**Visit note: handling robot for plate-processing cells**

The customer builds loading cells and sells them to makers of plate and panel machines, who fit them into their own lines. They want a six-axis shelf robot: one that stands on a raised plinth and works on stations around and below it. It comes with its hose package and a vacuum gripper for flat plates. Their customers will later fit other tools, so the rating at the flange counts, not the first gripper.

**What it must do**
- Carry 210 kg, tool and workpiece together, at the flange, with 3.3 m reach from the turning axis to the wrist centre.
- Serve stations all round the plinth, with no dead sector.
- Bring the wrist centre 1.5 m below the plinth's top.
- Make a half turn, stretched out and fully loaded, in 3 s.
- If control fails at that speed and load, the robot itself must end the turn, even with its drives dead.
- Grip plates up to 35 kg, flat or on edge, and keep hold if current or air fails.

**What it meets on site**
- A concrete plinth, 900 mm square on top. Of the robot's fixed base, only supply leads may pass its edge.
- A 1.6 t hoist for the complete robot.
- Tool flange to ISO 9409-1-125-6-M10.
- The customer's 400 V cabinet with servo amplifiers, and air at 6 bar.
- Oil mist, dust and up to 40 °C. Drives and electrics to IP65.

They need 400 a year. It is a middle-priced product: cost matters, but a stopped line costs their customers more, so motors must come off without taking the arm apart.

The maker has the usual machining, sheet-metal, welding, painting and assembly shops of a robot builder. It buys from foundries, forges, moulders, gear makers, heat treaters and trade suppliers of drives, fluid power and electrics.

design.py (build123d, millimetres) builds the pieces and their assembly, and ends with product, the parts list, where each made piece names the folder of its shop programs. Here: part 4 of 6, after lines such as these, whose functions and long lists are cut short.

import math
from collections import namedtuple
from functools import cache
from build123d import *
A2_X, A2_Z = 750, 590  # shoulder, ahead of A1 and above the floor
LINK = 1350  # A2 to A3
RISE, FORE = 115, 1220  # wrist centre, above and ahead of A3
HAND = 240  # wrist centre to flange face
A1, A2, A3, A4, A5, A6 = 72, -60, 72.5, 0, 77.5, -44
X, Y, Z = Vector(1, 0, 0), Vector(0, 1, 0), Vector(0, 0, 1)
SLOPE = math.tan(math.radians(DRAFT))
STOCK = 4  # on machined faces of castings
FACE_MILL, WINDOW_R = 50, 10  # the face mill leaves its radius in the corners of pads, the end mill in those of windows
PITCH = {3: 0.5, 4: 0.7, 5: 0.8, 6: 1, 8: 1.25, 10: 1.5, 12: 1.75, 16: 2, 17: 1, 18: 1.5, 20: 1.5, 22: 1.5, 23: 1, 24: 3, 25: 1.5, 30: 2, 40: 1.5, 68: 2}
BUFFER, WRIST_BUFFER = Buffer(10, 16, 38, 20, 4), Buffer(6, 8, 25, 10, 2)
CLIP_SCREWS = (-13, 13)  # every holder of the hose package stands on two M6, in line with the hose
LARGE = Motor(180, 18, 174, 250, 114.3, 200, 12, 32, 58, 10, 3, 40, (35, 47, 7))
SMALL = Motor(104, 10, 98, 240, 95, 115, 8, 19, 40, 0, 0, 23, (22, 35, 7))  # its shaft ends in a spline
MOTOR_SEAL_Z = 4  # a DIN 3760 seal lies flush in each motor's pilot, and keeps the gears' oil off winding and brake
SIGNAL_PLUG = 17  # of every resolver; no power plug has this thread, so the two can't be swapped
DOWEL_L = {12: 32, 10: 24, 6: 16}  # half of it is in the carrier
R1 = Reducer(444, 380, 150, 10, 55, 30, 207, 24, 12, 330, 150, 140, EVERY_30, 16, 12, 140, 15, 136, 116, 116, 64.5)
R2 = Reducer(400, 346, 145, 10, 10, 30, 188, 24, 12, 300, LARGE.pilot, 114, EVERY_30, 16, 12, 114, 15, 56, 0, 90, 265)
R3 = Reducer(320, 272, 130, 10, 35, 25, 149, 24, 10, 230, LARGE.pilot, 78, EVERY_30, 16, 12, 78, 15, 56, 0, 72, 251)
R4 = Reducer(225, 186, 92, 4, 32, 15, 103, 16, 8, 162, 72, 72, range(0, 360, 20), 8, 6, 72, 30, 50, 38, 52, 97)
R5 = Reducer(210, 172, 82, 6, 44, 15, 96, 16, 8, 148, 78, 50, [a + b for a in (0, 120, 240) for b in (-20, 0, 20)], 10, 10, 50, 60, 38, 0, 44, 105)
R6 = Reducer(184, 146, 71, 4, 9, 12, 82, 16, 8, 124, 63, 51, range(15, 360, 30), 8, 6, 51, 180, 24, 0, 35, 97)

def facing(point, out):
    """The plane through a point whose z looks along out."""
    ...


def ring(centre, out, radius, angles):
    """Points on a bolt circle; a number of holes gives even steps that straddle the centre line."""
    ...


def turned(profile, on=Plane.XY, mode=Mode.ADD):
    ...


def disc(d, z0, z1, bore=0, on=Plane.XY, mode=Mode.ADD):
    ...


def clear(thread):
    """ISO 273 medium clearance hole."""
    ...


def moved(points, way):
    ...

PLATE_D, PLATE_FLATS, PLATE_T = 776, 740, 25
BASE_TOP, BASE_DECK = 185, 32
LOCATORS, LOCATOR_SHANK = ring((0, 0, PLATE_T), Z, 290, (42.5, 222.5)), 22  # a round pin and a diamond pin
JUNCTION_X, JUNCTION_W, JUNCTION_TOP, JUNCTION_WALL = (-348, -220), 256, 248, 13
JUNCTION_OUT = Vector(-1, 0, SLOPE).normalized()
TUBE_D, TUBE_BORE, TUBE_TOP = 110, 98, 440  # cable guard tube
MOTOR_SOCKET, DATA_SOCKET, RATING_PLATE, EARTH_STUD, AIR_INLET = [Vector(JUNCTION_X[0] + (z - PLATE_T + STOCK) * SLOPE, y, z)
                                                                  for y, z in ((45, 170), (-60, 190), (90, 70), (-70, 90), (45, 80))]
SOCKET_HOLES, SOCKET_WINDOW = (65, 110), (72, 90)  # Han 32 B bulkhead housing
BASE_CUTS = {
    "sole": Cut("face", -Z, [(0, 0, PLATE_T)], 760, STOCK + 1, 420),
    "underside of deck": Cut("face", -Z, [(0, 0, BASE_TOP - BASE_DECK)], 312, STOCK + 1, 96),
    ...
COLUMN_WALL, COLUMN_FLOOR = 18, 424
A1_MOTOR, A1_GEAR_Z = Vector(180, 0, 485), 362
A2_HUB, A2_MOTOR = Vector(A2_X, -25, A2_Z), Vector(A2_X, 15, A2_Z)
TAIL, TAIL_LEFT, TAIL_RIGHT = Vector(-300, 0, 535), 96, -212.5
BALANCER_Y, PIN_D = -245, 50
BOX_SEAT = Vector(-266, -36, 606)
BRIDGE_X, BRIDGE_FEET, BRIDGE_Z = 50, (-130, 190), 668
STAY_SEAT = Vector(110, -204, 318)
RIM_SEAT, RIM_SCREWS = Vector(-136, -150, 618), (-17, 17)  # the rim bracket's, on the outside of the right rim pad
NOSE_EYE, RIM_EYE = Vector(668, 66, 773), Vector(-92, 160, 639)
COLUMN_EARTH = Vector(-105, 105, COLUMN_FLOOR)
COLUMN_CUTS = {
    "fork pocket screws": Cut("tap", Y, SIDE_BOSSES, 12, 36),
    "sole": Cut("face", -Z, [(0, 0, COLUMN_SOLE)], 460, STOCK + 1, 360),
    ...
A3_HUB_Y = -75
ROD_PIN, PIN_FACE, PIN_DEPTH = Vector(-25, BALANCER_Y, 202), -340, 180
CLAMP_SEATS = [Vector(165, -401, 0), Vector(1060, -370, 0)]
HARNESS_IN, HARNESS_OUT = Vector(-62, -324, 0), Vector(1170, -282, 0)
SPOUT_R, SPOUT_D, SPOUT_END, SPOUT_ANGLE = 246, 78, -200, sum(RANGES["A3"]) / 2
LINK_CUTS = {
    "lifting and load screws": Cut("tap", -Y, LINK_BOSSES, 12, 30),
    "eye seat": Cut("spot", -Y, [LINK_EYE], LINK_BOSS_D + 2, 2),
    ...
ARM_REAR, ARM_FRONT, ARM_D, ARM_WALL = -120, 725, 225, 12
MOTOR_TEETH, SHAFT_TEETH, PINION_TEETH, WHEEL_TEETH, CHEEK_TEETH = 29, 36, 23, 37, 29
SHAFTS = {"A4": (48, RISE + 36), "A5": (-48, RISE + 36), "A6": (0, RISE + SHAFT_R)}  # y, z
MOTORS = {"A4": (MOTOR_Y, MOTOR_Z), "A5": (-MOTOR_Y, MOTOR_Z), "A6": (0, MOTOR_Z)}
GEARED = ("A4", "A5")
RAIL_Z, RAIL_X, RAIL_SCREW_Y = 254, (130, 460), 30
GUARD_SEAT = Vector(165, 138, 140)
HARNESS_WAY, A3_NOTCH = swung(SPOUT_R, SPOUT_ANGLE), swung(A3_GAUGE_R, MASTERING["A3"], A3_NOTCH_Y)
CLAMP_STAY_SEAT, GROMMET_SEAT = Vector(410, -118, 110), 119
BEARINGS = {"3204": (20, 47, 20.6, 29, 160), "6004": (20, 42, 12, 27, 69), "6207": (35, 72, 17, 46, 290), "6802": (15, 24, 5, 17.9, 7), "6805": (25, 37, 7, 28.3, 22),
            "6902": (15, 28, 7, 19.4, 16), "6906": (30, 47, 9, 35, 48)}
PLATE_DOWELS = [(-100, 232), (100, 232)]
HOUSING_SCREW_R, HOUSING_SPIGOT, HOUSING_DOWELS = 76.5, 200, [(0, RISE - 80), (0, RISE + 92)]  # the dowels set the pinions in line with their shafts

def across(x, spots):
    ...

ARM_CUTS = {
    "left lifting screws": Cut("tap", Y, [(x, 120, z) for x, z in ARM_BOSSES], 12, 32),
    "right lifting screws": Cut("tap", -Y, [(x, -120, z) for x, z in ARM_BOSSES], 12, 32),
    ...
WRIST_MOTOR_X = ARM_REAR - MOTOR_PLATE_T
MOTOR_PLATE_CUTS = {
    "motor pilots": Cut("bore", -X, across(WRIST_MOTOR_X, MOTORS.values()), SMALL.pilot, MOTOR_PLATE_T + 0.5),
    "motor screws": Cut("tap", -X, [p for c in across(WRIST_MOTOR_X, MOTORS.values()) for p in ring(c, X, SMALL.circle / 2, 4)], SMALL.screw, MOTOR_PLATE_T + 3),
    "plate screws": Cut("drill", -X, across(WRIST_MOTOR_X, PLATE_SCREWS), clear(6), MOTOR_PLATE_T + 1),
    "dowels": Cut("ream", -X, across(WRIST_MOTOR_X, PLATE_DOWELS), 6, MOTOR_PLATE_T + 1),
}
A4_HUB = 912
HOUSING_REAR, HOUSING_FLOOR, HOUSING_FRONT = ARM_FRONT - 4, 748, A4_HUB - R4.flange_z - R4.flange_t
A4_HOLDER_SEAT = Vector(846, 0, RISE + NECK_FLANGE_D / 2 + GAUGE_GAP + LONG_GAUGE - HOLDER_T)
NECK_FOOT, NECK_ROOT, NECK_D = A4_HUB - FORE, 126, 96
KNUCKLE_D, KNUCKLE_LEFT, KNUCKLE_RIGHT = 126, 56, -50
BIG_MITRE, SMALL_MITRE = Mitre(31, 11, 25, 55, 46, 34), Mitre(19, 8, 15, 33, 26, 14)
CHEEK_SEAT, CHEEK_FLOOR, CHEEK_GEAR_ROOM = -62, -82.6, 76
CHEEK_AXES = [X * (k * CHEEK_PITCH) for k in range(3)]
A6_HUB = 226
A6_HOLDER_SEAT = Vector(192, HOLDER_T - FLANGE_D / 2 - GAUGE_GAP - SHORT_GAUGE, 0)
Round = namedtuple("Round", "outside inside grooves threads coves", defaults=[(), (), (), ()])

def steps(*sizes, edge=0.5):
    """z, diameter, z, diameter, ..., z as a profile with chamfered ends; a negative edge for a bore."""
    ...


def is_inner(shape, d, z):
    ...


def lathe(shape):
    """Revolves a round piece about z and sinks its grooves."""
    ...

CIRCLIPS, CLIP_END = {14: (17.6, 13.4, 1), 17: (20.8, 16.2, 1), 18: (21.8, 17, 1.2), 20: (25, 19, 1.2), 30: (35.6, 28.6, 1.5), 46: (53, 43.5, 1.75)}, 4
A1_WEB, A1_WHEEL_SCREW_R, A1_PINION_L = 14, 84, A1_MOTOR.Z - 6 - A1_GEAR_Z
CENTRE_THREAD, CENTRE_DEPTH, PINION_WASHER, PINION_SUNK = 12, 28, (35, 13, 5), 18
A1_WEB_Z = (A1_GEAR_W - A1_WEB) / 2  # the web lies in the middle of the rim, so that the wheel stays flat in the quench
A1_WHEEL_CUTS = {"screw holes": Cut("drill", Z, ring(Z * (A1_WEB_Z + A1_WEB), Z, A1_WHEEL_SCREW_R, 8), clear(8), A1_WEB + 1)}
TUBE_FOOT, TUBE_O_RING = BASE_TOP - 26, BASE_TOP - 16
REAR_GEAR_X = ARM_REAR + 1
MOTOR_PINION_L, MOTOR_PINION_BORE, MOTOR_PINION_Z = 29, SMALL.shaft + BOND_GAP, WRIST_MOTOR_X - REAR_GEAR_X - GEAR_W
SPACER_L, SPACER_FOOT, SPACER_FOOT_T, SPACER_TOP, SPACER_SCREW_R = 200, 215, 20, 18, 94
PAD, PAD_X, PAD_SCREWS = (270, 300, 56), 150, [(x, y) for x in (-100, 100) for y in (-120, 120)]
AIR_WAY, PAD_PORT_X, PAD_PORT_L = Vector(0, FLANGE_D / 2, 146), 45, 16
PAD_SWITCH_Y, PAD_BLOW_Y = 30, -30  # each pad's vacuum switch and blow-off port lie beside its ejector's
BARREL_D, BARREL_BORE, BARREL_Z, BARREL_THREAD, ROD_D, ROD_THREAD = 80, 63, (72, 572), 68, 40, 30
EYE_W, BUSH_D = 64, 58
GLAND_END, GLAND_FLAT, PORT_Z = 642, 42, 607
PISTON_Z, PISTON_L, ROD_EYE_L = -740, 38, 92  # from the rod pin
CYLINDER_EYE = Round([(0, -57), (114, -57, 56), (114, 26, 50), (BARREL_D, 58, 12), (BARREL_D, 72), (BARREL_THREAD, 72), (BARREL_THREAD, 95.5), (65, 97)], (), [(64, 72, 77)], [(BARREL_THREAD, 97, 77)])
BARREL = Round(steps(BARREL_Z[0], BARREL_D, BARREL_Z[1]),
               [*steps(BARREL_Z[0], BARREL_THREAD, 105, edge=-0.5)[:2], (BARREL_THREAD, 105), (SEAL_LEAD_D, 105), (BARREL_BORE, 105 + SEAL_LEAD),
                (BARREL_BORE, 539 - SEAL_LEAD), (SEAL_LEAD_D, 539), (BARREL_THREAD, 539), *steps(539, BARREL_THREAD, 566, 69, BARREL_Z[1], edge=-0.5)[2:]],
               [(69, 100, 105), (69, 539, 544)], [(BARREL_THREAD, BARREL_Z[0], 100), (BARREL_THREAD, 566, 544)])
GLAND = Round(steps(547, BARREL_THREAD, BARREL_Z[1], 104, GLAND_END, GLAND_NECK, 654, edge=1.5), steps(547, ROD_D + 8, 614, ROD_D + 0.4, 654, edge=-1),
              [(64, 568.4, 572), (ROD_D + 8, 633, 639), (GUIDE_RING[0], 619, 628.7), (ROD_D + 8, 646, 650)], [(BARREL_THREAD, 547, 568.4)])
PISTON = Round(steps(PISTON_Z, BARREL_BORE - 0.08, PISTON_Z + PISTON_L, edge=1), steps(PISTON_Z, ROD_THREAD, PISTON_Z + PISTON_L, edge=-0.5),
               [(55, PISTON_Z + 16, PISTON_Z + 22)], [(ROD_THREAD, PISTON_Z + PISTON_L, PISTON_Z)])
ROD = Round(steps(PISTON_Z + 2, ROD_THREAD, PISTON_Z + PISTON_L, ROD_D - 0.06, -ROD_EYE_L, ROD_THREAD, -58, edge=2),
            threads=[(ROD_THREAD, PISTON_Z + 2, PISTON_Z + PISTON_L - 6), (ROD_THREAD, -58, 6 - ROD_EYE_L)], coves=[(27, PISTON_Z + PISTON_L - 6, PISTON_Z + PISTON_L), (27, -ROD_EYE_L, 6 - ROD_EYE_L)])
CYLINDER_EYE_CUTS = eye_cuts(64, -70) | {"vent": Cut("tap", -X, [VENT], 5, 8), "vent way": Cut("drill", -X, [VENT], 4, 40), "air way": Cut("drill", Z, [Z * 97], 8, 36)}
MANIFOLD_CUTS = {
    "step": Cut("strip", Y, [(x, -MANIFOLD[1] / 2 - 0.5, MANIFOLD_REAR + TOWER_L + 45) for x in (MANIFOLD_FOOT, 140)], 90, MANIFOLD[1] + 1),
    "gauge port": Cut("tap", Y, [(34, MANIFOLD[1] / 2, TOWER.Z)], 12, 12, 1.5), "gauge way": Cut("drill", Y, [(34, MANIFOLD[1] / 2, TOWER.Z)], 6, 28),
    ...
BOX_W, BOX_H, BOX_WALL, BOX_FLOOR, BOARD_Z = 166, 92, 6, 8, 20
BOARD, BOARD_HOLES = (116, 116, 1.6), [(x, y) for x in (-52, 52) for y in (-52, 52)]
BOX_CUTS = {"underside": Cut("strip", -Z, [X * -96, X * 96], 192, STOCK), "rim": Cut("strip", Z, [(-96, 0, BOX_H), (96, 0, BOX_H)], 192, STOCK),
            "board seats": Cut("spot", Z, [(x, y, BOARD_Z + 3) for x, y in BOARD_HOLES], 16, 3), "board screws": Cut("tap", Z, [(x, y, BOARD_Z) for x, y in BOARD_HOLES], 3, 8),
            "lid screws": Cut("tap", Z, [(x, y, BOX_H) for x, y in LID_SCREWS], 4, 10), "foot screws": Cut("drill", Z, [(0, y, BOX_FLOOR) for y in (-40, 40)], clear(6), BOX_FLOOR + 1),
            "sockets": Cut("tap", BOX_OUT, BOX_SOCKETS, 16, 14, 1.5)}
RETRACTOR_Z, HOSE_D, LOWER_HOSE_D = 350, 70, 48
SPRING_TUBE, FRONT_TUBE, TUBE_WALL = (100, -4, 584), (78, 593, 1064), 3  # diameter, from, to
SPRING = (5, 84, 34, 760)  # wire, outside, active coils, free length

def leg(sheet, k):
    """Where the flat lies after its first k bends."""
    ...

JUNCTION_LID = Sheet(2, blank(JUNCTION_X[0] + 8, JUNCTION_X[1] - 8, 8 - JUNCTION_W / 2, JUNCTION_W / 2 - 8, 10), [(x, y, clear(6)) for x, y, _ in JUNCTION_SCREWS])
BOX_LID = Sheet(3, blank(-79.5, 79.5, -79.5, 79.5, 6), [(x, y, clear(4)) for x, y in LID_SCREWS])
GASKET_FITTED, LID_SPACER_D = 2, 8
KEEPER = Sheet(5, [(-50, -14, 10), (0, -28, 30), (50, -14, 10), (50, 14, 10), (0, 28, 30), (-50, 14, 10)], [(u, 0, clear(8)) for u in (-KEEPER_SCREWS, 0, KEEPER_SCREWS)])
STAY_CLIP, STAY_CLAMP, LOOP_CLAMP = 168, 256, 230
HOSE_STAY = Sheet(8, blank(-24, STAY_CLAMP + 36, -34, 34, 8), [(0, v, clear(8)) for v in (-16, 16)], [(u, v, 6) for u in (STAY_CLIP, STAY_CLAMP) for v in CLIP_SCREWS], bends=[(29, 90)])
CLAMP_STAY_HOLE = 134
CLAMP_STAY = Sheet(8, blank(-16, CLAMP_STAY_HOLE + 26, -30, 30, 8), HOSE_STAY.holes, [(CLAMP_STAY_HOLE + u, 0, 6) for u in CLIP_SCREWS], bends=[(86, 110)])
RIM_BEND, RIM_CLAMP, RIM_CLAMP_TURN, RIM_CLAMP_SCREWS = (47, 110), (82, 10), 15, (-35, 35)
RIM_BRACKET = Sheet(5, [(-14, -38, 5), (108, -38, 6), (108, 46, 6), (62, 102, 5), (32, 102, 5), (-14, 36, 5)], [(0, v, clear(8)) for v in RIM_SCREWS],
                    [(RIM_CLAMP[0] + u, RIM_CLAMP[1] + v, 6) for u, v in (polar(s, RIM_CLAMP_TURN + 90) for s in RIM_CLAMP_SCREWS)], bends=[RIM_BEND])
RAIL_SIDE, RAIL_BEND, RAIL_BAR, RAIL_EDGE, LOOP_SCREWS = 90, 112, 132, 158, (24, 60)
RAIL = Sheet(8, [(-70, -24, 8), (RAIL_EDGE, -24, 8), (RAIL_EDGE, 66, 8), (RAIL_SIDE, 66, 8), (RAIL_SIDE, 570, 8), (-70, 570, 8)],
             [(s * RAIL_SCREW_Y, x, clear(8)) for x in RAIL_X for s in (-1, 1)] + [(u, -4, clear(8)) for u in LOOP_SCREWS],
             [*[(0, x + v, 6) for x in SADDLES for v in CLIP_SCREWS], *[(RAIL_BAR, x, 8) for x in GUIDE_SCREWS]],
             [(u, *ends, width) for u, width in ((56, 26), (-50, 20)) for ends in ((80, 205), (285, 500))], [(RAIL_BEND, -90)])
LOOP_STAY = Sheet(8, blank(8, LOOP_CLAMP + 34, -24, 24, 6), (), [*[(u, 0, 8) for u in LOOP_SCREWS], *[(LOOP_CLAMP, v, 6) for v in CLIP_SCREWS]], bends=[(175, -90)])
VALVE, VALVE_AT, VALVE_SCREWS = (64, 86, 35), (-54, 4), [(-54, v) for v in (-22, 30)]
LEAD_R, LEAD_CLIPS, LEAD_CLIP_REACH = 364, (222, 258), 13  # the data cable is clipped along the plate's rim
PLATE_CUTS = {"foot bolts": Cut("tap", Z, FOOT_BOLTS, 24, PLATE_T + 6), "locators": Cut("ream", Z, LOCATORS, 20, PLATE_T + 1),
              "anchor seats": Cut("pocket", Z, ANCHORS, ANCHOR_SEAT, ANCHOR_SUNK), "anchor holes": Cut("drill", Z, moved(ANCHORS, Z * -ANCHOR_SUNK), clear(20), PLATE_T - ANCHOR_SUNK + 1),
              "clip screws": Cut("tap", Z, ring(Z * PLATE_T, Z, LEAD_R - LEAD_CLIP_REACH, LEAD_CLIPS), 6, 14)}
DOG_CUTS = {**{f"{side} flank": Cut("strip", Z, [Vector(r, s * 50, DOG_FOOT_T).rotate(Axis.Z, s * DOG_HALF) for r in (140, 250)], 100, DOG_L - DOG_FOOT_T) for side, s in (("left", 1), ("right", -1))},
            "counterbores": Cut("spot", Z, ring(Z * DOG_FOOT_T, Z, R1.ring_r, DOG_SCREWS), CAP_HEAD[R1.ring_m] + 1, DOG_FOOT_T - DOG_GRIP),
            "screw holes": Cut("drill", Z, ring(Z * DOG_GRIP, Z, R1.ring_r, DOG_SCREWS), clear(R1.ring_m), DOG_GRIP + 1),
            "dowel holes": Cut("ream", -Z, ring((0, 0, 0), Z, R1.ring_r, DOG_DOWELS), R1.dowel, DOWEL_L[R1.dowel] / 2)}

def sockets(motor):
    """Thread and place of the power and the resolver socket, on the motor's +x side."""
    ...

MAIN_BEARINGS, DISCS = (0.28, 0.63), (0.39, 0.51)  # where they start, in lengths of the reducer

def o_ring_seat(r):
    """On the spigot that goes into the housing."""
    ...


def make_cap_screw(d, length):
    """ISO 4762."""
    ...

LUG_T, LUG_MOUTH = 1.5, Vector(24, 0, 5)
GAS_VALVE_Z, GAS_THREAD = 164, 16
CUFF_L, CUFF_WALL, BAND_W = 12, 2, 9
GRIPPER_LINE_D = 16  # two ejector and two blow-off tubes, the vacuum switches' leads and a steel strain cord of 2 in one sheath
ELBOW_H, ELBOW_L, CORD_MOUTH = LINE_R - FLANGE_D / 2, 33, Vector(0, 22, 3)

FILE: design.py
def make_cord_eye():
    with BuildPart() as part:
        with BuildSketch():
            Circle(7)
            Rectangle(5, 12, align=(Align.CENTER, Align.MIN))
            Circle(3.2, mode=Mode.SUBTRACT)
        extrude(amount=2)
        disc(5.5, -13, 0, on=facing(CORD_MOUTH, Y))
    return part.part


BOX_PLUG_END = 50


def make_box_socket():
    """IEC 61076-2-101 M12, in an M16 x 1.5 hole."""
    with BuildPart() as part:
        turned([(8, -8), (16, -8), (16, 0), (12, 0), (12, 14), (0, 14), (0, 0), (8, 0)])
        with BuildSketch():
            RegularPolygon(9, 6, major_radius=False)
        extrude(amount=4)
    return part.part


def make_box_plug():
    with BuildPart() as part:
        turned([(12, 6), (15, 6), (15, 19), (13, 19), (13, 21), (14.5, 21), (14.5, 38), (9, BOX_PLUG_END), (0, BOX_PLUG_END), (0, 14), (12, 14)])
    return part.part


HOOD_H = 70


def make_motor_socket():
    """Han 32 B housing with its hood."""
    with BuildPart() as part:
        with BuildSketch():
            RectangleRounded(82, 124, 4)
            with GridLocations(*SOCKET_HOLES, 2, 2):
                Circle(clear(5) / 2, mode=Mode.SUBTRACT)
        extrude(amount=4)
        with BuildSketch():
            RectangleRounded(80, 96, 6)
        extrude(amount=HOOD_H)
        fillet(part.faces().sort_by(Axis.Z)[-1].edges(), 5)
        with BuildSketch():
            RectangleRounded(*SOCKET_WINDOW, WINDOW_R)
        extrude(amount=20, mode=Mode.SUBTRACT)
    return part.part


def make_lead_clip():
    """A P-clip for a cable of 8, which runs along y."""
    with BuildPart() as part:
        with BuildSketch(Plane.XZ):
            with Locations((-7, 0)):
                Rectangle(LEAD_CLIP_REACH + 7, 3, align=Align.MIN)
            with Locations((LEAD_CLIP_REACH, 6)):
                Circle(6)
                Circle(4, mode=Mode.SUBTRACT)
        extrude(amount=8, both=True)
        disc(clear(6), 0, 3, mode=Mode.SUBTRACT)
    return part.part


CLAMP_H, CLIP_H, CLAMP_FLOOR, SADDLE_H = 54, 36, 8, RETRACTOR_Z - RAIL_Z - RAIL.t
HARNESS_D, GROMMET_L = 38, 36
LIMITER_D, LIMITER_FLANGE, LIMITER_T = 10, 14, 1.5  # a steel bush takes each screw's 14 kN past the plastic, and its flange holds the foot down


def make_holder(bore, height, latch):
    """A hose holder on two screws; the hose runs along x."""
    with BuildPart() as part:
        with BuildSketch(Plane.YZ):
            with Locations((0, height)):
                Circle(bore / 2 + 11)
                with Locations((0, bore / 2 + latch / 2)):
                    RectangleRounded(40, latch, 5)
            Rectangle(bore * 0.8, height, align=(Align.CENTER, Align.MIN))
            with Locations((0, height)):
                Circle(bore / 2, mode=Mode.SUBTRACT)
        extrude(amount=24, both=True)
        for x in CLIP_SCREWS:
            disc(LIMITER_D, 0, CLAMP_FLOOR, on=Plane(X * x), mode=Mode.SUBTRACT)
            disc(LIMITER_FLANGE + 1, CLAMP_FLOOR, 250, on=Plane(X * x), mode=Mode.SUBTRACT)
    return part.part


def make_holder_bush():
    with BuildPart() as part:
        disc(LIMITER_D, 0, CLAMP_FLOOR, 6.4)
        disc(LIMITER_FLANGE, CLAMP_FLOOR, CLAMP_FLOOR + LIMITER_T, 6.4)
    return part.part


RIM_CLAMP_D, RIM_CLAMP_L, RIM_CLAMP_H, RIM_LUGS = 58, 44, 30, (84, 20, 8)  # the lugs: across, along the hose, and above its centre


def make_rim_clamp(shell):
    """The foot or the cap; the hose runs along x."""
    with BuildPart() as part:
        with BuildSketch():
            RectangleRounded(RIM_LUGS[1], RIM_LUGS[0], 6)
        extrude(amount=RIM_CLAMP_H + RIM_LUGS[2])
        along, half = facing(Z * RIM_CLAMP_H, X), RIM_CLAMP_L / 2
        turned([(0, -half), (RIM_CLAMP_D, -half, 2), (RIM_CLAMP_D, half, 2), (0, half)], along)
        disc(LOWER_HOSE_D, -half, half, on=along, mode=Mode.SUBTRACT)
        with Locations(*[(0, y) for y in RIM_CLAMP_SCREWS]):
            Hole(clear(6) / 2)
        split(bisect_by=Plane.XY.offset(RIM_CLAMP_H), keep=shell)
    return part.part


LOOP_STAY_AT = Location(Plane((-4, 0, RAIL_Z - LOOP_STAY.t), Y, Z))
LOOP_HOLDER = LOOP_STAY_AT * leg(LOOP_STAY, 1) * Pos(LOOP_CLAMP, 0, LOOP_STAY.t) * Rot(0, 0, 90)
LOOP_EYE = (LOOP_HOLDER * Pos(0, 0, CLAMP_H)).position
CLAMP_STAY_AT = Location(Plane(CLAMP_STAY_SEAT, -Z, -Y))
END_HOLDER = CLAMP_STAY_AT * leg(CLAMP_STAY, 1) * Pos(CLAMP_STAY_HOLE, 0, 0) * Rot(180, 0, 0)
END_EYE = Plane(END_HOLDER * Pos(0, 0, CLAMP_H))
STAY_AT = Location(Plane(STAY_SEAT, Z, -Y))
CLIP_AT, STAY_HOLDER = [STAY_AT * leg(HOSE_STAY, 1) * Pos(u, 0, 0) * Rot(180, 0, 90) for u in (STAY_CLIP, STAY_CLAMP)]
STAY_EYE, CLIP_EYE = (STAY_HOLDER * Pos(0, 0, CLAMP_H)).position, (CLIP_AT * Pos(0, 0, CLIP_H)).position
RIM_BRACKET_AT = Location(Plane(RIM_SEAT, Z, -Y))
RIM_CLAMP_AT = RIM_BRACKET_AT * leg(RIM_BRACKET, 1) * Pos(*RIM_CLAMP) * Rot(180, 0, -RIM_CLAMP_TURN)
RIM_EYE = Plane(RIM_CLAMP_AT * Pos(0, 0, RIM_CLAMP_H))

Hose = namedtuple("Hose", "d root pitch")
HOSE, LOWER_HOSE, STRAIGHT, ADAPTER_L = Hose(HOSE_D, 63, 16), Hose(LOWER_HOSE_D, 44, 12), 30, 22


def held(eye, direction=X):
    """The hose runs straight through a holder."""
    return [(eye + direction * s, direction) for s in (-STRAIGHT, STRAIGHT)]


HOSE_CREST, CREST_WAY = Vector(-106, -104, 713), Vector(-0.5, -0.85, -0.1).normalized()  # over the column's rim
HOSE_JOINT, HOSE_MOUTH = STAY_EYE - X * 48, Vector(-20, 0, RETRACTOR_Z)
RIM_RUN = [*[(HOSE_CREST + CREST_WAY * s, CREST_WAY) for s in (-6, 12)], *held(RIM_EYE.origin, RIM_EYE.x_dir), (Vector(-162, -340, 590), Vector(0.05, -0.62, -0.78)),
           (Vector(-96, -420, 450), Vector(0.72, -0.3, -0.62)), (HOSE_JOINT - X * STRAIGHT, X), (HOSE_JOINT, X)]
SHOULDER_RUN = [(HOSE_JOINT, X), held(STAY_EYE)[1], (Vector(500, -448, 390), X)]
LINK_RUN = [stop for seat in CLAMP_SEATS for stop in held(seat - Y * CLAMP_H)]
ARM_RUN = [(Vector(130, -462, 50), Vector(0.9, 0.15, 0.35)), (Vector(305, -440, 104), Vector(0.95, 0.35, -0.05)), (Vector(405, -338, 56), Vector(0.25, 0.8, -0.5)), *held(END_EYE.origin, -END_EYE.x_dir),
           (Vector(412, 0, -66), Y), (Vector(414, 170, -4), Vector(0, 0.75, 0.65)), (Vector(352, 268, 130), Vector(-0.75, 0.25, 0.6)), (Vector(210, 268, 180), Vector(-1, -0.2, 0.15)),
           *held(LOOP_EYE, -X), (Vector(-192, 232, 252), Vector(-0.85, -0.25, 0.5)), (Vector(-275, 128, 336), Vector(0, -0.95, 0.35)), (Vector(-185, 22, 345), Vector(0.9, -0.4, -0.05)), (HOSE_MOUTH, X)]


def make_hose(hose, run, tail=0):
    """A corrugated hose with its lines; tail is the plain length that lies in the retractor."""
    path = Wire([Edge.make_spline([p, q], [u.normalized(), v.normalized()]) for (p, u), (q, v) in zip(run, run[1:])])
    ribs, side, hoops = round(path.length / hose.pitch), Z, []
    for place, d in [((k + f) / ribs, d) for k in range(ribs) for f, d in ((0, hose.root), (0.25, hose.d), (0.75, hose.d))] + [(1, hose.root)]:
        along = path.tangent_at(place)
        side = (side - along * side.dot(along)).normalized()
        hoops.append(Edge.make_circle(d / 2, section := Plane(path.position_at(place), side, along)))
    hoops += [Edge.make_circle(hose.d / 2 - 1, section.offset(s)) for s in (4, tail) if tail]
    with BuildPart() as part:
        add(Solid(Shell([Face(Wire(hoops[0])), *(Face.make_surface_from_curves(p, q) for p, q in zip(hoops, hoops[1:])), Face(Wire(hoops[-1]))])))
    return part.part


def make_hose_adapter():
    with BuildPart() as part:
        lathe(Round(steps(-ADAPTER_L, LOWER_HOSE_D + 8, -5, HOSE_D + 8, ADAPTER_L, edge=1.5), steps(-ADAPTER_L, LOWER_HOSE_D + 0.2, 0, HOSE_D + 0.2, ADAPTER_L, edge=-0.5)))
    return part.part


def make_spring_seat():
    with BuildPart() as part:
        lathe(Round(steps(-30, 93, 0, SPRING[1] - 2 * SPRING[0] - 0.6, 10), steps(-30, HOSE_D - 2, 10, edge=-0.5)))
    return part.part


def make_hose_collar():
    with BuildPart() as part:
        lathe(Round(steps(-24, FRONT_TUBE[0] - 2 * TUBE_WALL - 0.6, 16), steps(-24, HOSE_D - 2, 0, GRIPPER_LINE_D, 16, edge=-0.5)))
    return part.part


def make_air_valve():
    with BuildPart() as part:
        with BuildSketch():
            with Locations(VALVE_AT):
                RectangleRounded(*VALVE[:2], 5)
            with Locations(*VALVE_SCREWS):
                Circle(clear(5) / 2, mode=Mode.SUBTRACT)
        extrude(amount=VALVE[2])
    return part.part


PAD_EXHAUST, SILENCER_THREAD = Vector(0, PAD[1] / 2 + 3, PAD[2] / 2), 10


def make_silencer():
    with BuildPart() as part:
        turned([(0, -8), (SILENCER_THREAD, -8), (SILENCER_THREAD, 0), (18, 0), (18, 14, 2), (0, 14)])
    return part.part


def make_suction_pad():
    """An area gripper: a hollow aluminium body, which stores vacuum behind the ejector's non-return valve, and a pierced foam mat."""
    with BuildPart() as part:
        with BuildSketch():
            RectangleRounded(*PAD[:2], 8)
        extrude(amount=PAD[2])
        with BuildSketch(Plane.XY.offset(PAD[2])):
            RectangleRounded(PAD[0] - 24, PAD[1] - 24, 8)
        extrude(amount=16)
        with Locations(Z * PAD[2] / 2):  # a rib along each side
            Box(PAD[0] - 60, PAD[1] + 6, 6)
        with BuildSketch(Plane.XY.offset(4)):
            Rectangle(PAD[0] - 10, PAD[1] - 10)
            with Locations(*PAD_SCREWS):
                Circle(12, mode=Mode.SUBTRACT)
        extrude(amount=PAD[2] - 8, mode=Mode.SUBTRACT)
        with Locations(Z * (PAD[2] + 5)), GridLocations(44, 44, 5, 5):
            Cylinder(12, 24, mode=Mode.SUBTRACT)
        with Locations(*[(x, y, PAD[2] + 16) for x, y in PAD_SCREWS]):
            CounterBoreHole(clear(8) / 2, 7.5, PAD[2] + 6)
        disc(20, -14, 0, on=facing(PAD_EXHAUST, Y))  # the ejector's exhaust
        disc(SILENCER_THREAD, -9, 0, on=facing(PAD_EXHAUST, Y), mode=Mode.SUBTRACT)
        disc(15, -PAD_PORT_L, 0, 8, Plane(X * (PAD_PORT_X - PAD_X)))  # the ejector's push-in fitting
        blow_off = Plane((PAD_PORT_X - PAD_X, PAD_BLOW_Y, 0))  # it opens into the room, past the non-return valve
        disc(12, -PAD_PORT_L, 0, on=blow_off)
        disc(4, -PAD_PORT_L, 5, on=blow_off, mode=Mode.SUBTRACT)
        disc(10, -PAD_PORT_L, 0, on=Plane((PAD_PORT_X - PAD_X, PAD_SWITCH_Y, 0)))  # the vacuum switch's plug
    return part.part


# ---------------------------------------------------------------- the links in the pose
COLUMN = Rot(0, 0, 180)
BASE = COLUMN * Rot(0, 0, -A1)
LINK_ARM = COLUMN * Pos(A2_X, 0, A2_Z) * Rot(0, A2, 0)
ARM = LINK_ARM * Pos(LINK, 0, 0) * Rot(0, A3, 0)
WRIST = ARM * Pos(FORE, 0, RISE) * Rot(A4, 0, 0)
SWING = WRIST * Rot(0, A5, 0)
FLANGE = SWING * Rot(A6, 0, 0)


def at(frame, point, out=Z, turn=0):
    """A place on a link: the piece's z looks along out, turned about it."""
    return frame * facing(point, out).location * Rot(0, 0, turn)


def spot(frame, *point):
    return (frame * Pos(Vector(*point))).position


def way(frame, *direction):
    return (spot(frame, *direction) - frame.position).normalized()


def meshed(teeth, centre, other_teeth, other_centre, other_turn):
    """How far a gear on the forearm is turned to mesh with another; centres are (y, z)."""
    toward = math.degrees(math.atan2(other_centre[0] - centre[0], centre[1] - other_centre[1]))
    return toward + 180 + 180 / teeth + (toward - other_turn) * other_teeth / teeth


TAIL_PIVOT, ROD_PIVOT = spot(COLUMN, TAIL + Y * BALANCER_Y), spot(LINK_ARM, ROD_PIN)
PULL = (ROD_PIVOT - TAIL_PIVOT).normalized()
CYLINDER, PISTON_ROD = [Plane(p, Z - PULL * PULL.Z, PULL).location for p in (TAIL_PIVOT, ROD_PIVOT)]
MANIFOLD_AT = CYLINDER * Pos(GLAND_FLAT, 0, PORT_Z)
BOX_AT, TOOL = COLUMN * Pos(BOX_SEAT), at(FLANGE, X * HAND, X)
GRIPPER_AT = TOOL * Pos(0, 0, SPACER_L)
RETRACTOR = at(ARM, Z * RETRACTOR_Z, X)
RAIL_AT = ARM * Location(Plane(Z * (RAIL_Z + RAIL.t), Y, -Z))
BAR_SEAT = spot(ARM.inverse() * RAIL_AT * leg(RAIL, 1), RAIL_BAR, 0, RAIL.t)
BRIDGE_AT = COLUMN * Location(Plane((BRIDGE_X, BRIDGE_FEET[0], BRIDGE_Z), Y, Z))
GUARD_AT = ARM * Location(Plane(GUARD_SEAT + Z * 4, -Z, Y))
HOLDERS = [("column", COLUMN * STAY_HOLDER), *[("link arm", at(LINK_ARM, p, -Y)) for p in CLAMP_SEATS], ("arm", ARM * END_HOLDER)]
KEEPERS = [("column", at(COLUMN, TAIL + Y * TAIL_LEFT, Y)), ("link arm", at(LINK_ARM, (ROD_PIN.X, PIN_FACE, ROD_PIN.Z), -Y, 90))]
WHEEL_TURN = {"A4": A4 - 90, "A5": A4 - 90, "A6": A4 + 90 - A5 + 10 * 360 / SMALL_MITRE.teeth}  # their teeth stand in line, and pass the pinions as the wrist goes in
TUBE_AT, CORE_AT = [at(ARM, (FORE, 0, RISE), X, WHEEL_TURN[a]) for a in ("A5", "A6")]
PINION_TURN = {a: meshed(PINION_TEETH, c, WHEEL_TEETH, (0, RISE), WHEEL_TURN[a]) for a, c in SHAFTS.items()}
ROTOR_TURN = {"A1": 270, "A2": 0, "A3": 0, "A6": -PINION_TURN["A6"], **{a: -meshed(MOTOR_TEETH, MOTORS[a], SHAFT_TEETH, SHAFTS[a], PINION_TURN[a]) for a in GEARED}}
#                  motor, the link that carries it, its place
MOTOR_AT = {"A1": (LARGE, "column", at(COLUMN, A1_MOTOR, Z, 90)), "A2": (LARGE, "column", at(COLUMN, A2_MOTOR, Y, 180)), "A3": (LARGE, "arm", at(ARM, (0, 0, 0), Y, 90)),
            **{a: (SMALL, "arm", at(ARM, (WRIST_MOTOR_X, *c), -X, 180)) for a, c in MOTORS.items()}}
ROTOR_AT = {a: place * Rot(0, 0, ROTOR_TURN[a] + 180 * (motor is SMALL)) for a, (motor, _, place) in MOTOR_AT.items()}
INPUT_TURN = {"A1": 0, "A2": 180, "A3": -90, "A4": -WHEEL_TURN["A4"], "A5": 0, "A6": 90}
PLUG_TURN = {"A1": -30, "A2": 180, "A3": 90, "A4": 180, "A5": 180, "A6": 180}
PLUG_AT = {a: [(d, at(place, s, X, PLUG_TURN[a])) for d, s in sockets(motor)] for a, (motor, _, place) in MOTOR_AT.items()}
#                    reducer, the link of its carrier and its place, the link of its pin ring and its place
REDUCER_AT = {"A1": (R1, "base", at(BASE, Z * BASE_TOP), "column", at(COLUMN, Z * BASE_TOP)),
              "A2": (R2, "column", at(COLUMN, A2_HUB, -Y), "link arm", at(LINK_ARM, Y * A2_HUB.Y, -Y)),
              "A3": (R3, "arm", at(ARM, Y * A3_HUB_Y, -Y), "link arm", at(LINK_ARM, (LINK, A3_HUB_Y, 0), -Y)),
              "A4": (R4, "wrist", at(WRIST, X * NECK_FOOT, -X), "arm", at(ARM, (A4_HUB, 0, RISE), -X)),
              "A5": (R5, "wrist", at(WRIST, Y * KNUCKLE_LEFT, Y), "swing", at(SWING, Y * KNUCKLE_LEFT, Y)),
              "A6": (R6, "flange", at(FLANGE, X * A6_HUB, -X), "swing", at(SWING, X * A6_HUB, -X))}
CHEEK_BODIES = ("A6 pivot shaft", "A6 idler", "A6 cross shaft")
CHEEK_AT = [at(SWING, p + Y * CHEEK_SEAT, -Y) for p in CHEEK_AXES]
EARTH_WALL = (JUNCTION_WALL + (PLATE_T - STOCK + 20) * SLOPE) * -JUNCTION_OUT.X
LUG_AT = [("base", at(BASE, EARTH_STUD - JUNCTION_OUT * EARTH_WALL, -JUNCTION_OUT, -90)), ("column", at(COLUMN, COLUMN_EARTH, Z, 20))]
DOG_AT = at(COLUMN, Z * (BASE_TOP + R1.flange_z), -Z, 180)
A4_HOLDER_AT, A6_HOLDER_AT = at(ARM, A4_HOLDER_SEAT), at(SWING, A6_HOLDER_SEAT, -Y)

ORANGE, BLACK, BLUE_GREY, HOSE_GREY = "#ee7624 paint", "#16191c paint", "#3d5a74 paint", "#2b333c plastic"
# Arm, wrist housing and swing housing are solution-treated and aged to T6 before they are machined
IRON, CAST_ALU, ALU, SHAFT_STEEL, GEAR_STEEL, SHEET_STEEL = "ductile iron", "aluminium A356", "aluminium 6061-T6", "alloy steel 42CrMo4", "case-hardening steel 16MnCr5", "mild steel S235"
WEAR_STEEL, ACETAL = "wear steel 450 HB", "acetal (POM)"
PIECES, PLACES, SCREWS = {}, {}, {}  # by piece: what it is; the body and place of each copy; a screw's size


def on(body, *places):
    return [(body, place) for place in places]


def thread(male, d, start, end, pitch=0):
    return {"male": male, "d": d, "pitch": pitch or PITCH[d], "from": list(Vector(start)), "to": list(Vector(end))}


def made(name, material, finish, places, shape=None, **more):
    threads = [thread(not is_inner(shape, d, (a + b) / 2), d, Z * a, Z * b) for d, a, b in shape.threads] if shape else []
    PIECES[name] = {"folder": name.lower().replace(" ", "_"), "material": material, "finish": finish, **({"threads": threads} if threads else {}), **more}
    PLACES[name] = places


def bought(name, what, places, finish=None, grams=None, material="steel", **more):
    PIECES[name] = {"bought": what, **({"finish": finish} if finish else {}), **({"grams": round(grams, 1), "material": material} if grams else {}), **more}
    PLACES[name] = places


def screws(name, d, length, places, finish="blackened steel"):
    """Grade 10.9 (12.9 in the A5 hub), tightened by torque and set with thread locker."""
    bought(name, f"ISO4762 M{d}x{length}", places, finish)
    SCREWS[name] = d, length


def heads(body, frame, cut, grip):
    """Where the screws of a machined feature bear: grip above its face."""
    return on(body, *(at(frame, p, cut.out) for p in moved(cut.points, cut.out * grip)))


def on_axis(piece, z):
    """A place on the axis of each copy."""
    return [(body, place * Pos(0, 0, z)) for body, place in PLACES[piece]]


def names(piece, *numbers):
    return [f"{piece}-{k}" for k in numbers or range(1, len(PLACES[piece]) + 1)]


def copies(name, piece=None):
    piece = piece or make_cap_screw(*SCREWS[name])
    return [place * piece for _, place in PLACES[name]]


# The windings (1.3 and 1.06 N m an ampere) make 350 V at top speed. Torque and power are each for steady work; both at once are for strokes of seconds.
for size, motor, what, kg in (("Large", LARGE, "AC servo motor 400 V 6.3 kW, 30 Nm 23 A, peak 85 Nm 68 A, to 4600 rpm, flange 180, with shaft seal, 24 V brake and resolver", 28),
                              ("Small", SMALL, "AC servo motor 400 V 2.7 kW, 8.5 Nm 8 A, peak 25 Nm 24 A, to 6000 rpm, flange 104, splined shaft 16z x 1m x 25, with shaft seal, 24 V brake and resolver", 9)):
    mine = {a: (body, place) for a, (m, body, place) in MOTOR_AT.items() if m is motor}
    bought(f"{size} motor housing", what, list(mine.values()), BLACK, 230 * kg, "aluminium", threads=[thread(True, d, s, s + X * 10) for d, s in sockets(motor)])
    bought(f"{size} motor stator", what, list(mine.values()), "copper", 370 * kg)
    bought(f"{size} motor rotor", what, [(f"{a} rotor", ROTOR_AT[a]) for a in mine], "steel", 250 * kg,
           threads=[thread(False, CENTRE_THREAD, Z * -motor.shaft_l, Z * (CENTRE_DEPTH - motor.shaft_l))] * (motor is LARGE))
    bought(f"{size} motor bearing", what, [(body, place * Pos(0, 0, z)) for body, place in mine.values() for z in (6, motor.length * 0.58)], "steel", 18 * kg)
    bought(f"{size} motor seal", what, [(body, at(place, Z * MOTOR_SEAL_Z, -Z)) for body, place in mine.values()], "black rubber", 9 if motor is LARGE else 7, "rubber FKM")
    bought(f"{size} motor brake", what, list(mine.values()), "blackened steel", 104 * kg)
    bought(f"{size} motor resolver", what, list(mine.values()), "brass", 10 * kg)
    bought(f"{size} motor cover screw", what, [(body, place * Pos(p)) for body, place in mine.values() for p in ring(Z * motor.length, Z, motor.body * 0.3, 4)], "zinc steel", 2 if motor is LARGE else 0.7)
    if motor is LARGE:
        bought("Motor rating plate", what, [(body, at(place, (0, motor.body / 2, motor.length * 0.7), Y, 90)) for body, place in mine.values()], "#56626e paint", 6, "aluminium")
for name, size, what, grams in (("Motor plug", SMALL.plug, "power plug, 6 poles, keyed, 630 V 30 A", 110), ("Power plug", LARGE.plug, "power plug, 6 poles, keyed, 630 V 70 A", 330),
                                ("Signal plug", SIGNAL_PLUG, "signal plug, 12 poles, keyed, screened, 60 V 3 A", 55)):
    bought(name, f"M{size} angled {what}", [(MOTOR_AT[a][1], place) for a, pair in PLUG_AT.items() for d, place in pair if d == size], "nickel", grams, "zinc", threads=[thread(False, size, Z * 0, Z * 11)])
for (axis, (r, hub_body, hub, ring_body, case)), kg in zip(REDUCER_AT.items(), (96, 88, 50, 15, 12, 7.5)):
    what, driven = f"cycloidal reducer {r.flange}, {r.ratio}:1, with main bearings, lip seals and O-ring", f"{axis} rotor" if r in (R2, R3) else f"{axis} input"
    hub_threads = [thread(False, r.hub_m, p, p + Z * 2.2 * r.hub_m) for p in ring((0, 0, 0), Z, r.hub_r, r.hub_angles)] * (r is not R5)
    wheel_threads = [thread(False, 8, p, p - Z * 18) for p in ring(Z * (A1_GEAR_Z + A1_WEB_Z - BASE_TOP), Z, A1_WHEEL_SCREW_R, 8)] * (r is R1)
    bought(f"{axis} pin ring", what, on(ring_body, case), ORANGE, 310 * kg)
    bought(f"{axis} lip seal", what, on(ring_body, case * Pos(0, 0, r.gap + 1)), "black rubber", kg, "rubber FKM")
    bought(f"{axis} O-ring", what, on(ring_body, case * Pos(0, 0, o_ring_seat(r))), "black rubber", r.body / 25, "rubber FKM")
    bought(f"{axis} carrier", what, on(hub_body, hub), "steel", 400 * kg, threads=hub_threads)
    bought(f"{axis} main bearing", what, on(hub_body, *(hub * Pos(0, 0, r.length * f) for f in MAIN_BEARINGS)), "chrome", 20 * kg)
    bought(f"{axis} cycloid disc", what, on(hub_body, *(hub * Pos(0, 0, r.length * f) for f in DISCS)), "blackened steel", 55 * kg)
    bought(f"{axis} crank", what, on(hub_body, *(hub * Pos(p) for p in ring((0, 0, 0), Z, r.crank_r, 3))), "steel", 30 * kg)
    bought(f"{axis} input shaft", what, on(driven, (hub if r in (R2, R3, R5) else case) * Rot(0, 0, INPUT_TURN[axis])), "steel", (r.shaft ** 2 - r.bore ** 2) * r.length / 125, threads=wheel_threads)
DOWEL_NAMES, DOWEL_OF = {12: "Hub dowel", 10: "Knuckle dowel", 6: "Wrist dowel"}, {}


def diamond_pins(name, d, length, places):
    bought(name, f"hardened diamond locating pin {d} x {length}", places, "steel", d ** 2 * length / 200)


for d, name in DOWEL_NAMES.items():
    mine = {axis: (body, hub * Rot(0, 0, r.dowel_angle) * Pos(r.dowel_r, 0, -DOWEL_L[d] / 2)) for axis, (r, body, hub, *_) in REDUCER_AT.items() if r.dowel == d}
    diamond_pins(name, d, DOWEL_L[d], list(mine.values()))
    DOWEL_OF.update(zip(mine, names(name)))

# Base and A1. Here and on every axis, the flat joints of an oil room (carriers, motor flanges, covers) are closed with a bead of liquid sealant; under the screws they stay dry.
made("Floor plate", SHEET_STEEL, ORANGE, on("base", BASE))
bought("Anchor cap", "flush cover cap for a counterbore of 40", heads("base", BASE, PLATE_CUTS["anchor seats"], 0), ORANGE, 3, "LDPE", flexible=True)
made("Base", IRON, ORANGE, on("base", BASE))
made("Guard tube", SHEET_STEEL, "blackened steel", on("base", BASE))
bought("Tube O-ring", "ORING 105x3", on("base", BASE * Pos(0, 0, TUBE_O_RING)))
bought("Tube grommet", "cable grommet for a hole of 98", on("base", at(BASE, Z * (BASE_TOP - BASE_DECK), -Z), at(BASE, Z * TUBE_TOP)), "black rubber", 25, "rubber NBR")
made("Junction lid", SHEET_STEEL, ORANGE, on("base", BASE * Pos(0, 0, JUNCTION_TOP)))
bought("Rating plate", "self-adhesive aluminium rating plate 60x44", on("base", at(BASE, RATING_PLATE, JUNCTION_OUT)), "#56626e paint", 6, "aluminium")
bought("Locator", "ISO2338 20x40", on("base", BASE * Pos(LOCATORS[0] - Z * LOCATOR_SHANK)))
diamond_pins("Diamond locator", 20, 40, on("base", BASE * Plane(LOCATORS[1] - Z * LOCATOR_SHANK, LOCATORS[0] - LOCATORS[1], Z).location))
bought("Foot bolt", "ISO4017 M24x55", heads("base", BASE, BASE_CUTS["foot bolts"], 0), "blackened steel")
bought("Motor connector", "Han 32 B modular connector with hood, keyed, 400 V, 10 contacts of 70 A, 12 of 40 A and earth", on("base", at(BASE, MOTOR_SOCKET, JUNCTION_OUT)), "dark grey paint", 950, "aluminium")
bought("Data connector", "M20 bulkhead data connector, keyed, 24 V", on("base", at(BASE, DATA_SOCKET, JUNCTION_OUT)), "dark grey paint", 90, "zinc", threads=[thread(True, 20, Z * 0, Z * -12)])
bought("Air coupling", "M20 bulkhead air coupling, 10 bar", on("base", at(BASE, AIR_INLET, JUNCTION_OUT)), "dark grey paint", 70, "brass", threads=[thread(True, 20, Z * 0, Z * -14)])
screws("Connector screw", 5, 16, heads("base", BASE, BASE_CUTS["socket screws"], 4))
screws("Earth screw", 8, 25, heads("base", BASE, BASE_CUTS["earth screw"], 0), "zinc steel")
bought("Earth lug", "ring terminal DIN 46234 8-16", LUG_AT, "zinc steel", 6, "copper")
bought("Earth nut", "ISO4032 M8", on("base", LUG_AT[0][1] * Pos(0, 0, LUG_T)), "zinc steel")
screws("Column earth screw", 8, 10, heads("column", COLUMN, COLUMN_CUTS["earth screw"], LUG_T), "zinc steel")
screws("Junction lid screw", 6, 12, heads("base", BASE, BASE_CUTS["lid screws"], JUNCTION_LID.t))
bought("Lead clip", "P-clip for a cable of 8", on("base", *(at(BASE, p, Z, a) for p, a in zip(PLATE_CUTS["clip screws"].points, LEAD_CLIPS))), "black plastic", 3, "PA6")
screws("Lead clip screw", 6, 12, heads("base", BASE, PLATE_CUTS["clip screws"], 3))
screws("A1 hub screw", 16, 60, on("base", *(at(BASE, p - Z * BASE_DECK, -Z) for p in BASE_CUTS["A1 hub screws"].points)))
RING_HEADS, REAR = heads("column", COLUMN, COLUMN_CUTS["A1 ring screws"], R1.flange_t), R1.ring_n // 2
screws("A1 ring screw", 12, 55, RING_HEADS[:REAR - 2] + RING_HEADS[REAR + 2:])
screws("Dog screw", 12, 80, heads("column", DOG_AT, DOG_CUTS["screw holes"], 0))
made("A1 wheel", GEAR_STEEL, "steel", on("A1 input", COLUMN * Pos(0, 0, A1_GEAR_Z)))
screws("A1 wheel screw", 8, 25, heads("A1 input", COLUMN * Pos(0, 0, A1_GEAR_Z), A1_WHEEL_CUTS["screw holes"], 0))
made("A1 pinion", GEAR_STEEL, "steel", on("A1 rotor", COLUMN * Pos(A1_MOTOR.X, 0, A1_GEAR_Z)))
bought("Pinion washer", "hardened washer DIN 6340 13", on_axis("A1 pinion", PINION_SUNK - PINION_WASHER[2]), "blackened steel", 32)
screws("Pinion screw", CENTRE_THREAD, 70, [(body, place * Rot(180, 0, 0)) for body, place in PLACES["Pinion washer"]])

# Column and A2
made("Column", IRON, ORANGE, on("column", COLUMN))
bought("Tube seal", "radial lip seal DIN 3760 110x130x12", on("column", at(COLUMN, Z * COLUMN_FLOOR, -Z)), "black rubber", 45, "rubber FKM")  # its lip faces the oil
screws("Large motor screw", 12, 40, [h for body, frame, cut in (("column", COLUMN, COLUMN_CUTS["A1 motor screws"]), ("column", COLUMN, COLUMN_CUTS["A2 motor screws"]), ("arm", ARM, ARM_CUTS["A3 motor screws"])) for h in heads(body, frame, cut, LARGE.flange_t)])
screws("A2 hub screw", 16, 50, heads("column", COLUMN, COLUMN_CUTS["A2 hub counterbores"], -17))
screws("A2 ring screw", 12, 55, heads("link arm", LINK_ARM, LINK_CUTS["A2 ring screws"], R2.flange_t), "zinc steel")
made("Cable bridge", SHEET_STEEL, "#4a5866 paint", on("column", BRIDGE_AT))
made("Hose stay", SHEET_STEEL, BLACK, on("column", COLUMN * STAY_AT))
made("Converter box", CAST_ALU, BLACK, on("column", BOX_AT))
made("Converter gasket", "foam", "black rubber", on("column", BOX_AT * Pos(0, 0, BOX_H)))
made("Converter lid", SHEET_STEEL, BLACK, on("column", BOX_AT * Pos(0, 0, BOX_H + GASKET_FITTED)))
made("Converter board", "FR4", "green plastic", on("column", BOX_AT * Pos(0, 0, BOARD_Z)))

screws("Box screw", 6, 16, heads("column", BOX_AT, BOX_CUTS["foot screws"], 0))
screws("Board screw", 3, 8, heads("column", BOX_AT, BOX_CUTS["board screws"], BOARD[2]), "zinc steel")
bought("Lid spacer", "spacer ring 4.3x8x2", heads("column", BOX_AT, BOX_CUTS["lid screws"], 0), "zinc steel", 0.6)
screws("Box lid screw", 4, 12, heads("column", BOX_AT, BOX_CUTS["lid screws"], GASKET_FITTED + BOX_LID.t), "zinc steel")
bought("Box socket", "M12 panel socket, 8 poles, keyed, screened, with leads and XH housing, 30 V 2 A", heads("column", BOX_AT, BOX_CUTS["sockets"], 0), "nickel", 22, "brass",
       threads=[thread(True, 16, Z * 0, Z * -8, 1.5), thread(True, 12, Z * 4, Z * 14, 1)])
bought("Box plug", "M12 moulded plug, 8 poles, keyed, screened, 30 V 2 A", PLACES["Box socket"], "black plastic", 16, "brass", threads=[thread(False, 12, Z * 6, Z * 14, 1)])
bought("Eye cap", "screw cap M20 for a lifting thread", heads("column", COLUMN, COLUMN_CUTS["nose eye"], 0), ORANGE, 14, "PA6", threads=[thread(True, 20, Z * 0, Z * -14, 2.5)])

# Counterbalance: oil on the rod's side pulls with 21 to 34 kN (112 to 182 bar at 20 degrees C) and takes up to 5.3 kN m off A2, which keeps 6.26 at most.
# A quick full stroke, with nitrogen as a real gas, reaches 245 bar, and 290 at 55 degrees C: 70 and 83% of the bursting disc. 230 ml of oil stay in the accumulators.
# Piston and rod eye are tightened against the rod's shoulders with 400 N m: 70 kN of preload against 54 of pull at most.
# The threads of piston, eyes and ports are set in anaerobic sealant, which also locks them.
made("Cylinder eye", "steel C45", BLACK, on("cylinder", CYLINDER), CYLINDER_EYE)
made("Barrel", "structural steel S355", BLACK, on("cylinder", CYLINDER), BARREL)
made("Cylinder head", "steel C45", BLACK, on("cylinder", CYLINDER), GLAND)
made("Manifold", "steel C45", BLACK, on("cylinder", MANIFOLD_AT))
made("Piston", "cast iron", "steel", on("rod", PISTON_ROD), PISTON)
made("Piston rod", SHAFT_STEEL, "chrome", on("rod", PISTON_ROD), ROD)
made("Rod eye", "steel C45", BLACK, on("rod", PISTON_ROD), threads=[thread(False, ROD_THREAD, Z * -ROD_EYE_L, Z * (40 - ROD_EYE_L))])
made("Tail pin", SHAFT_STEEL, "blackened steel", KEEPERS[:1])
made("Fork pin", SHAFT_STEEL, "blackened steel", KEEPERS[1:])
made("Keeper", SHEET_STEEL, BLACK, KEEPERS)
screws("Keeper screw", 8, 20, [(body, place * Pos(u, 0, KEEPER.t)) for body, place in KEEPERS for u, _, _ in KEEPER.holes], "zinc steel")
bought("Eye bush", "bronze plain bearing with graphite plugs 50x58x64", [(body, at(frame, Y * -EYE_W / 2, Y)) for body, frame in (("cylinder", CYLINDER), ("rod", PISTON_ROD))], "bronze", 380, "bronze")
bought("Piston seal", "piston seal 63x55x6 with back-up ring, 400 bar", on("rod", PISTON_ROD * Pos(0, 0, PISTON.grooves[0][1] + 0.4)), "black rubber", 5, "rubber NBR")
bought("Rod seal", "rod seal 40x48x6 with back-up ring, 400 bar", on("cylinder", CYLINDER * Pos(0, 0, GLAND.grooves[1][1] + 0.4)), "black rubber", 4, "rubber NBR")
bought("Guide ring", "slit guide ring 40x43.1x9.5, PTFE with bronze", on("cylinder", CYLINDER * Pos(0, 0, GLAND.grooves[2][1] + 0.1)), "bronze", 6, "PTFE", flexible=True)
bought("Wiper", "wiper seal 40x48x4", on("cylinder", CYLINDER * Pos(0, 0, GLAND.grooves[3][1] + 0.4)), "black rubber", 2, "rubber NBR")
BELLOWS = "rod bellows 43/68, 36 folds, 60 to 550 long, with cuffs 60 and 52 and a breather"
bought("Bellows", BELLOWS, on("cylinder", CYLINDER), "black rubber", 165, "rubber NBR")
bought("Bellows cuff", BELLOWS, on("rod", PISTON_ROD * Pos(0, 0, -ROD_EYE_L)), "black rubber", 5, "rubber NBR")
bought("Head clip", "worm-drive hose clip DIN 3017 50-70", on("cylinder", CYLINDER * Pos(0, 0, GLAND_END + CUFF_L / 2)), "zinc steel", 22)
bought("Eye clip", "worm-drive hose clip DIN 3017 40-60", on("rod", PISTON_ROD * Pos(0, 0, CUFF_L / 2 - ROD_EYE_L)), "zinc steel", 20)
bought("Head O-ring", "ORING 64x3", on("cylinder", CYLINDER * Pos(0, 0, BARREL_Z[1] - 1.8)))
bought("Port O-ring", "ORING 14x2", on("cylinder", at(MANIFOLD_AT, X * 0.8, X)))
screws("Manifold screw", 8, 25, heads("cylinder", MANIFOLD_AT, MANIFOLD_CUTS["screw holes"], 0))
bought("Accumulator", "diaphragm accumulator 0.75 l 350 bar, nitrogen at 100 bar", [h for port in ("top", "front", "rear") for h in heads("cylinder", MANIFOLD_AT, MANIFOLD_CUTS[f"{port} port"], 0)], BLACK, 2800,
       threads=[thread(True, 22, Z * 0, Z * -13), thread(True, GAS_THREAD, Z * GAS_VALVE_Z, Z * (GAS_VALVE_Z + 9), 1.5)])
bought("Accumulator cap", "gas valve cap M16x1.5", on_axis("Accumulator", GAS_VALVE_Z), "zinc steel", 20,
       threads=[thread(False, GAS_THREAD, Z * 0, Z * 10, 1.5)])
bought("Pressure gauge", "pressure gauge 50, 0 to 400 bar", heads("cylinder", MANIFOLD_AT, MANIFOLD_CUTS["gauge port"], 0), "dark grey paint", 150, threads=[thread(True, 12, Z * 0, Z * -10, 1.5)])
bought("Bursting disc", "bursting disc plug 350 bar", heads("cylinder", MANIFOLD_AT, MANIFOLD_CUTS["bursting disc port"], 0), "zinc steel", 30, threads=[thread(True, 12, Z * 0, Z * -9, 1.5)])
bought("Filling coupling", "filling coupling M12x1.5 with check valve and cap, 630 bar", heads("cylinder", MANIFOLD_AT, MANIFOLD_CUTS["filler port"], 0), "blackened steel", 50, threads=[thread(True, 12, Z * 0, Z * -9, 1.5)])
bought("Vent filter", "sintered vent filter M5", heads("cylinder", CYLINDER, CYLINDER_EYE_CUTS["vent"], 0), "bronze", 3, "bronze", threads=[thread(True, 5, Z * 0, Z * -5)])

# Link arm, arm and A3
made("Link arm", IRON, ORANGE, on("link arm", LINK_ARM))
bought("Buffer", "polyurethane stop buffer 38x20 with M10 stud", [h for k in (1, 2, 3, 4) for h in heads("link arm", LINK_ARM, LINK_CUTS[f"buffer {k}"], 0)],
       "black rubber", 60, "TPU", threads=[thread(True, BUFFER.stud, Z * 0, Z * -BUFFER.stud_l)])
made("Arm", CAST_ALU, ORANGE, on("arm", ARM))
bought("Small grommet", "split cable grommet for a hole of 44", on("link arm", at(LINK_ARM, HARNESS_IN + X * 35, -X)), "black rubber", 28, "rubber NBR")
bought("Large grommet", "split cable grommet for a hole of 52", on("link arm", at(LINK_ARM, HARNESS_OUT - X * 42, X)) + on("arm", at(ARM, HARNESS_WAY + Y * (SPOUT_END + GROMMET_L - 1), -Y)), "black rubber", 48, "rubber NBR")
bought("Arm grommet", "split cable grommet with flange and barb for a hole of 52", on("arm", at(ARM, HARNESS_WAY + Y * GROMMET_SEAT, Y)), "black rubber", 52, "rubber NBR")
screws("A3 ring screw", 10, 45, heads("link arm", LINK_ARM, LINK_CUTS["A3 ring screws"], R3.flange_t), "zinc steel")
bought("Hub washer", "hardened washer ISO 7092 16", heads("arm", ARM, ARM_CUTS["A3 washer seats"], -ARM_CUTS["A3 washer seats"].depth), "blackened steel", 7.6)
screws("A3 hub screw", 16, 80, heads("arm", ARM, ARM_CUTS["A3 hub counterbores"], -17))

# Wrist drive in the arm. The gear rooms hold fluid grease, which a lip seal on each shaft keeps in the arm's, and sealed bearings in the wrist's.
SHAFT_BODY = {"A4": "A4 shaft", "A5": "A5 shaft", "A6": "A6 rotor"}


def on_shafts(x, axes=SHAFTS):
    return [(SHAFT_BODY[a], at(ARM, (x, *SHAFTS[a]), X, PINION_TURN[a])) for a in axes]


def bearings(name, size, seats):
    """seats: the inner ring's body, the outer ring's body, the place."""
    what, grams = f"ball bearing {size}-2RS C3", BEARINGS[size][4]
    bought(f"{name} inner ring", what, [(inner, place) for inner, _, place in seats], "steel", grams * 0.3)
    bought(f"{name} outer ring", what, [(outer, place) for _, outer, place in seats], "steel", grams * 0.7)


def circlips(name, shaft, grams, places):
    bought(name, f"retaining clip DIN 471 {shaft}x{CIRCLIPS[shaft][2]}", places, "blackened steel", grams, "spring steel", flexible=True)


made("Motor plate", ALU, BLACK, on("arm", ARM))
screws("Motor plate screw", 6, 30, heads("arm", ARM, MOTOR_PLATE_CUTS["plate screws"], 0))
screws("Small motor screw", 8, 25, heads("arm", ARM, MOTOR_PLATE_CUTS["motor screws"], SMALL.flange_t))
DOWEL_PAIRS = [(*across(ARM_REAR + 10, PLATE_DOWELS), -X), (*across(HOUSING_REAR - 10, HOUSING_DOWELS), X)]  # the round one, the diamond pin, the way they stand out
bought("Dowel", "ISO2338 6x20", on("arm", *(at(ARM, p, out) for p, _, out in DOWEL_PAIRS)))
diamond_pins("Diamond dowel", 6, 20, on("arm", *(ARM * Plane(q, p - q, out).location for p, q, out in DOWEL_PAIRS)))
made("Motor pinion", GEAR_STEEL, "steel", [(f"{a} rotor", ROTOR_AT[a] * Pos(0, 0, MOTOR_PINION_Z)) for a in GEARED])
made("Shaft wheel", GEAR_STEEL, "steel", on_shafts(REAR_GEAR_X, GEARED))
made("Side shaft", SHAFT_STEEL, "steel", on_shafts(0, GEARED))
made("Middle shaft", SHAFT_STEEL, "steel", on_shafts(0, ["A6"]))
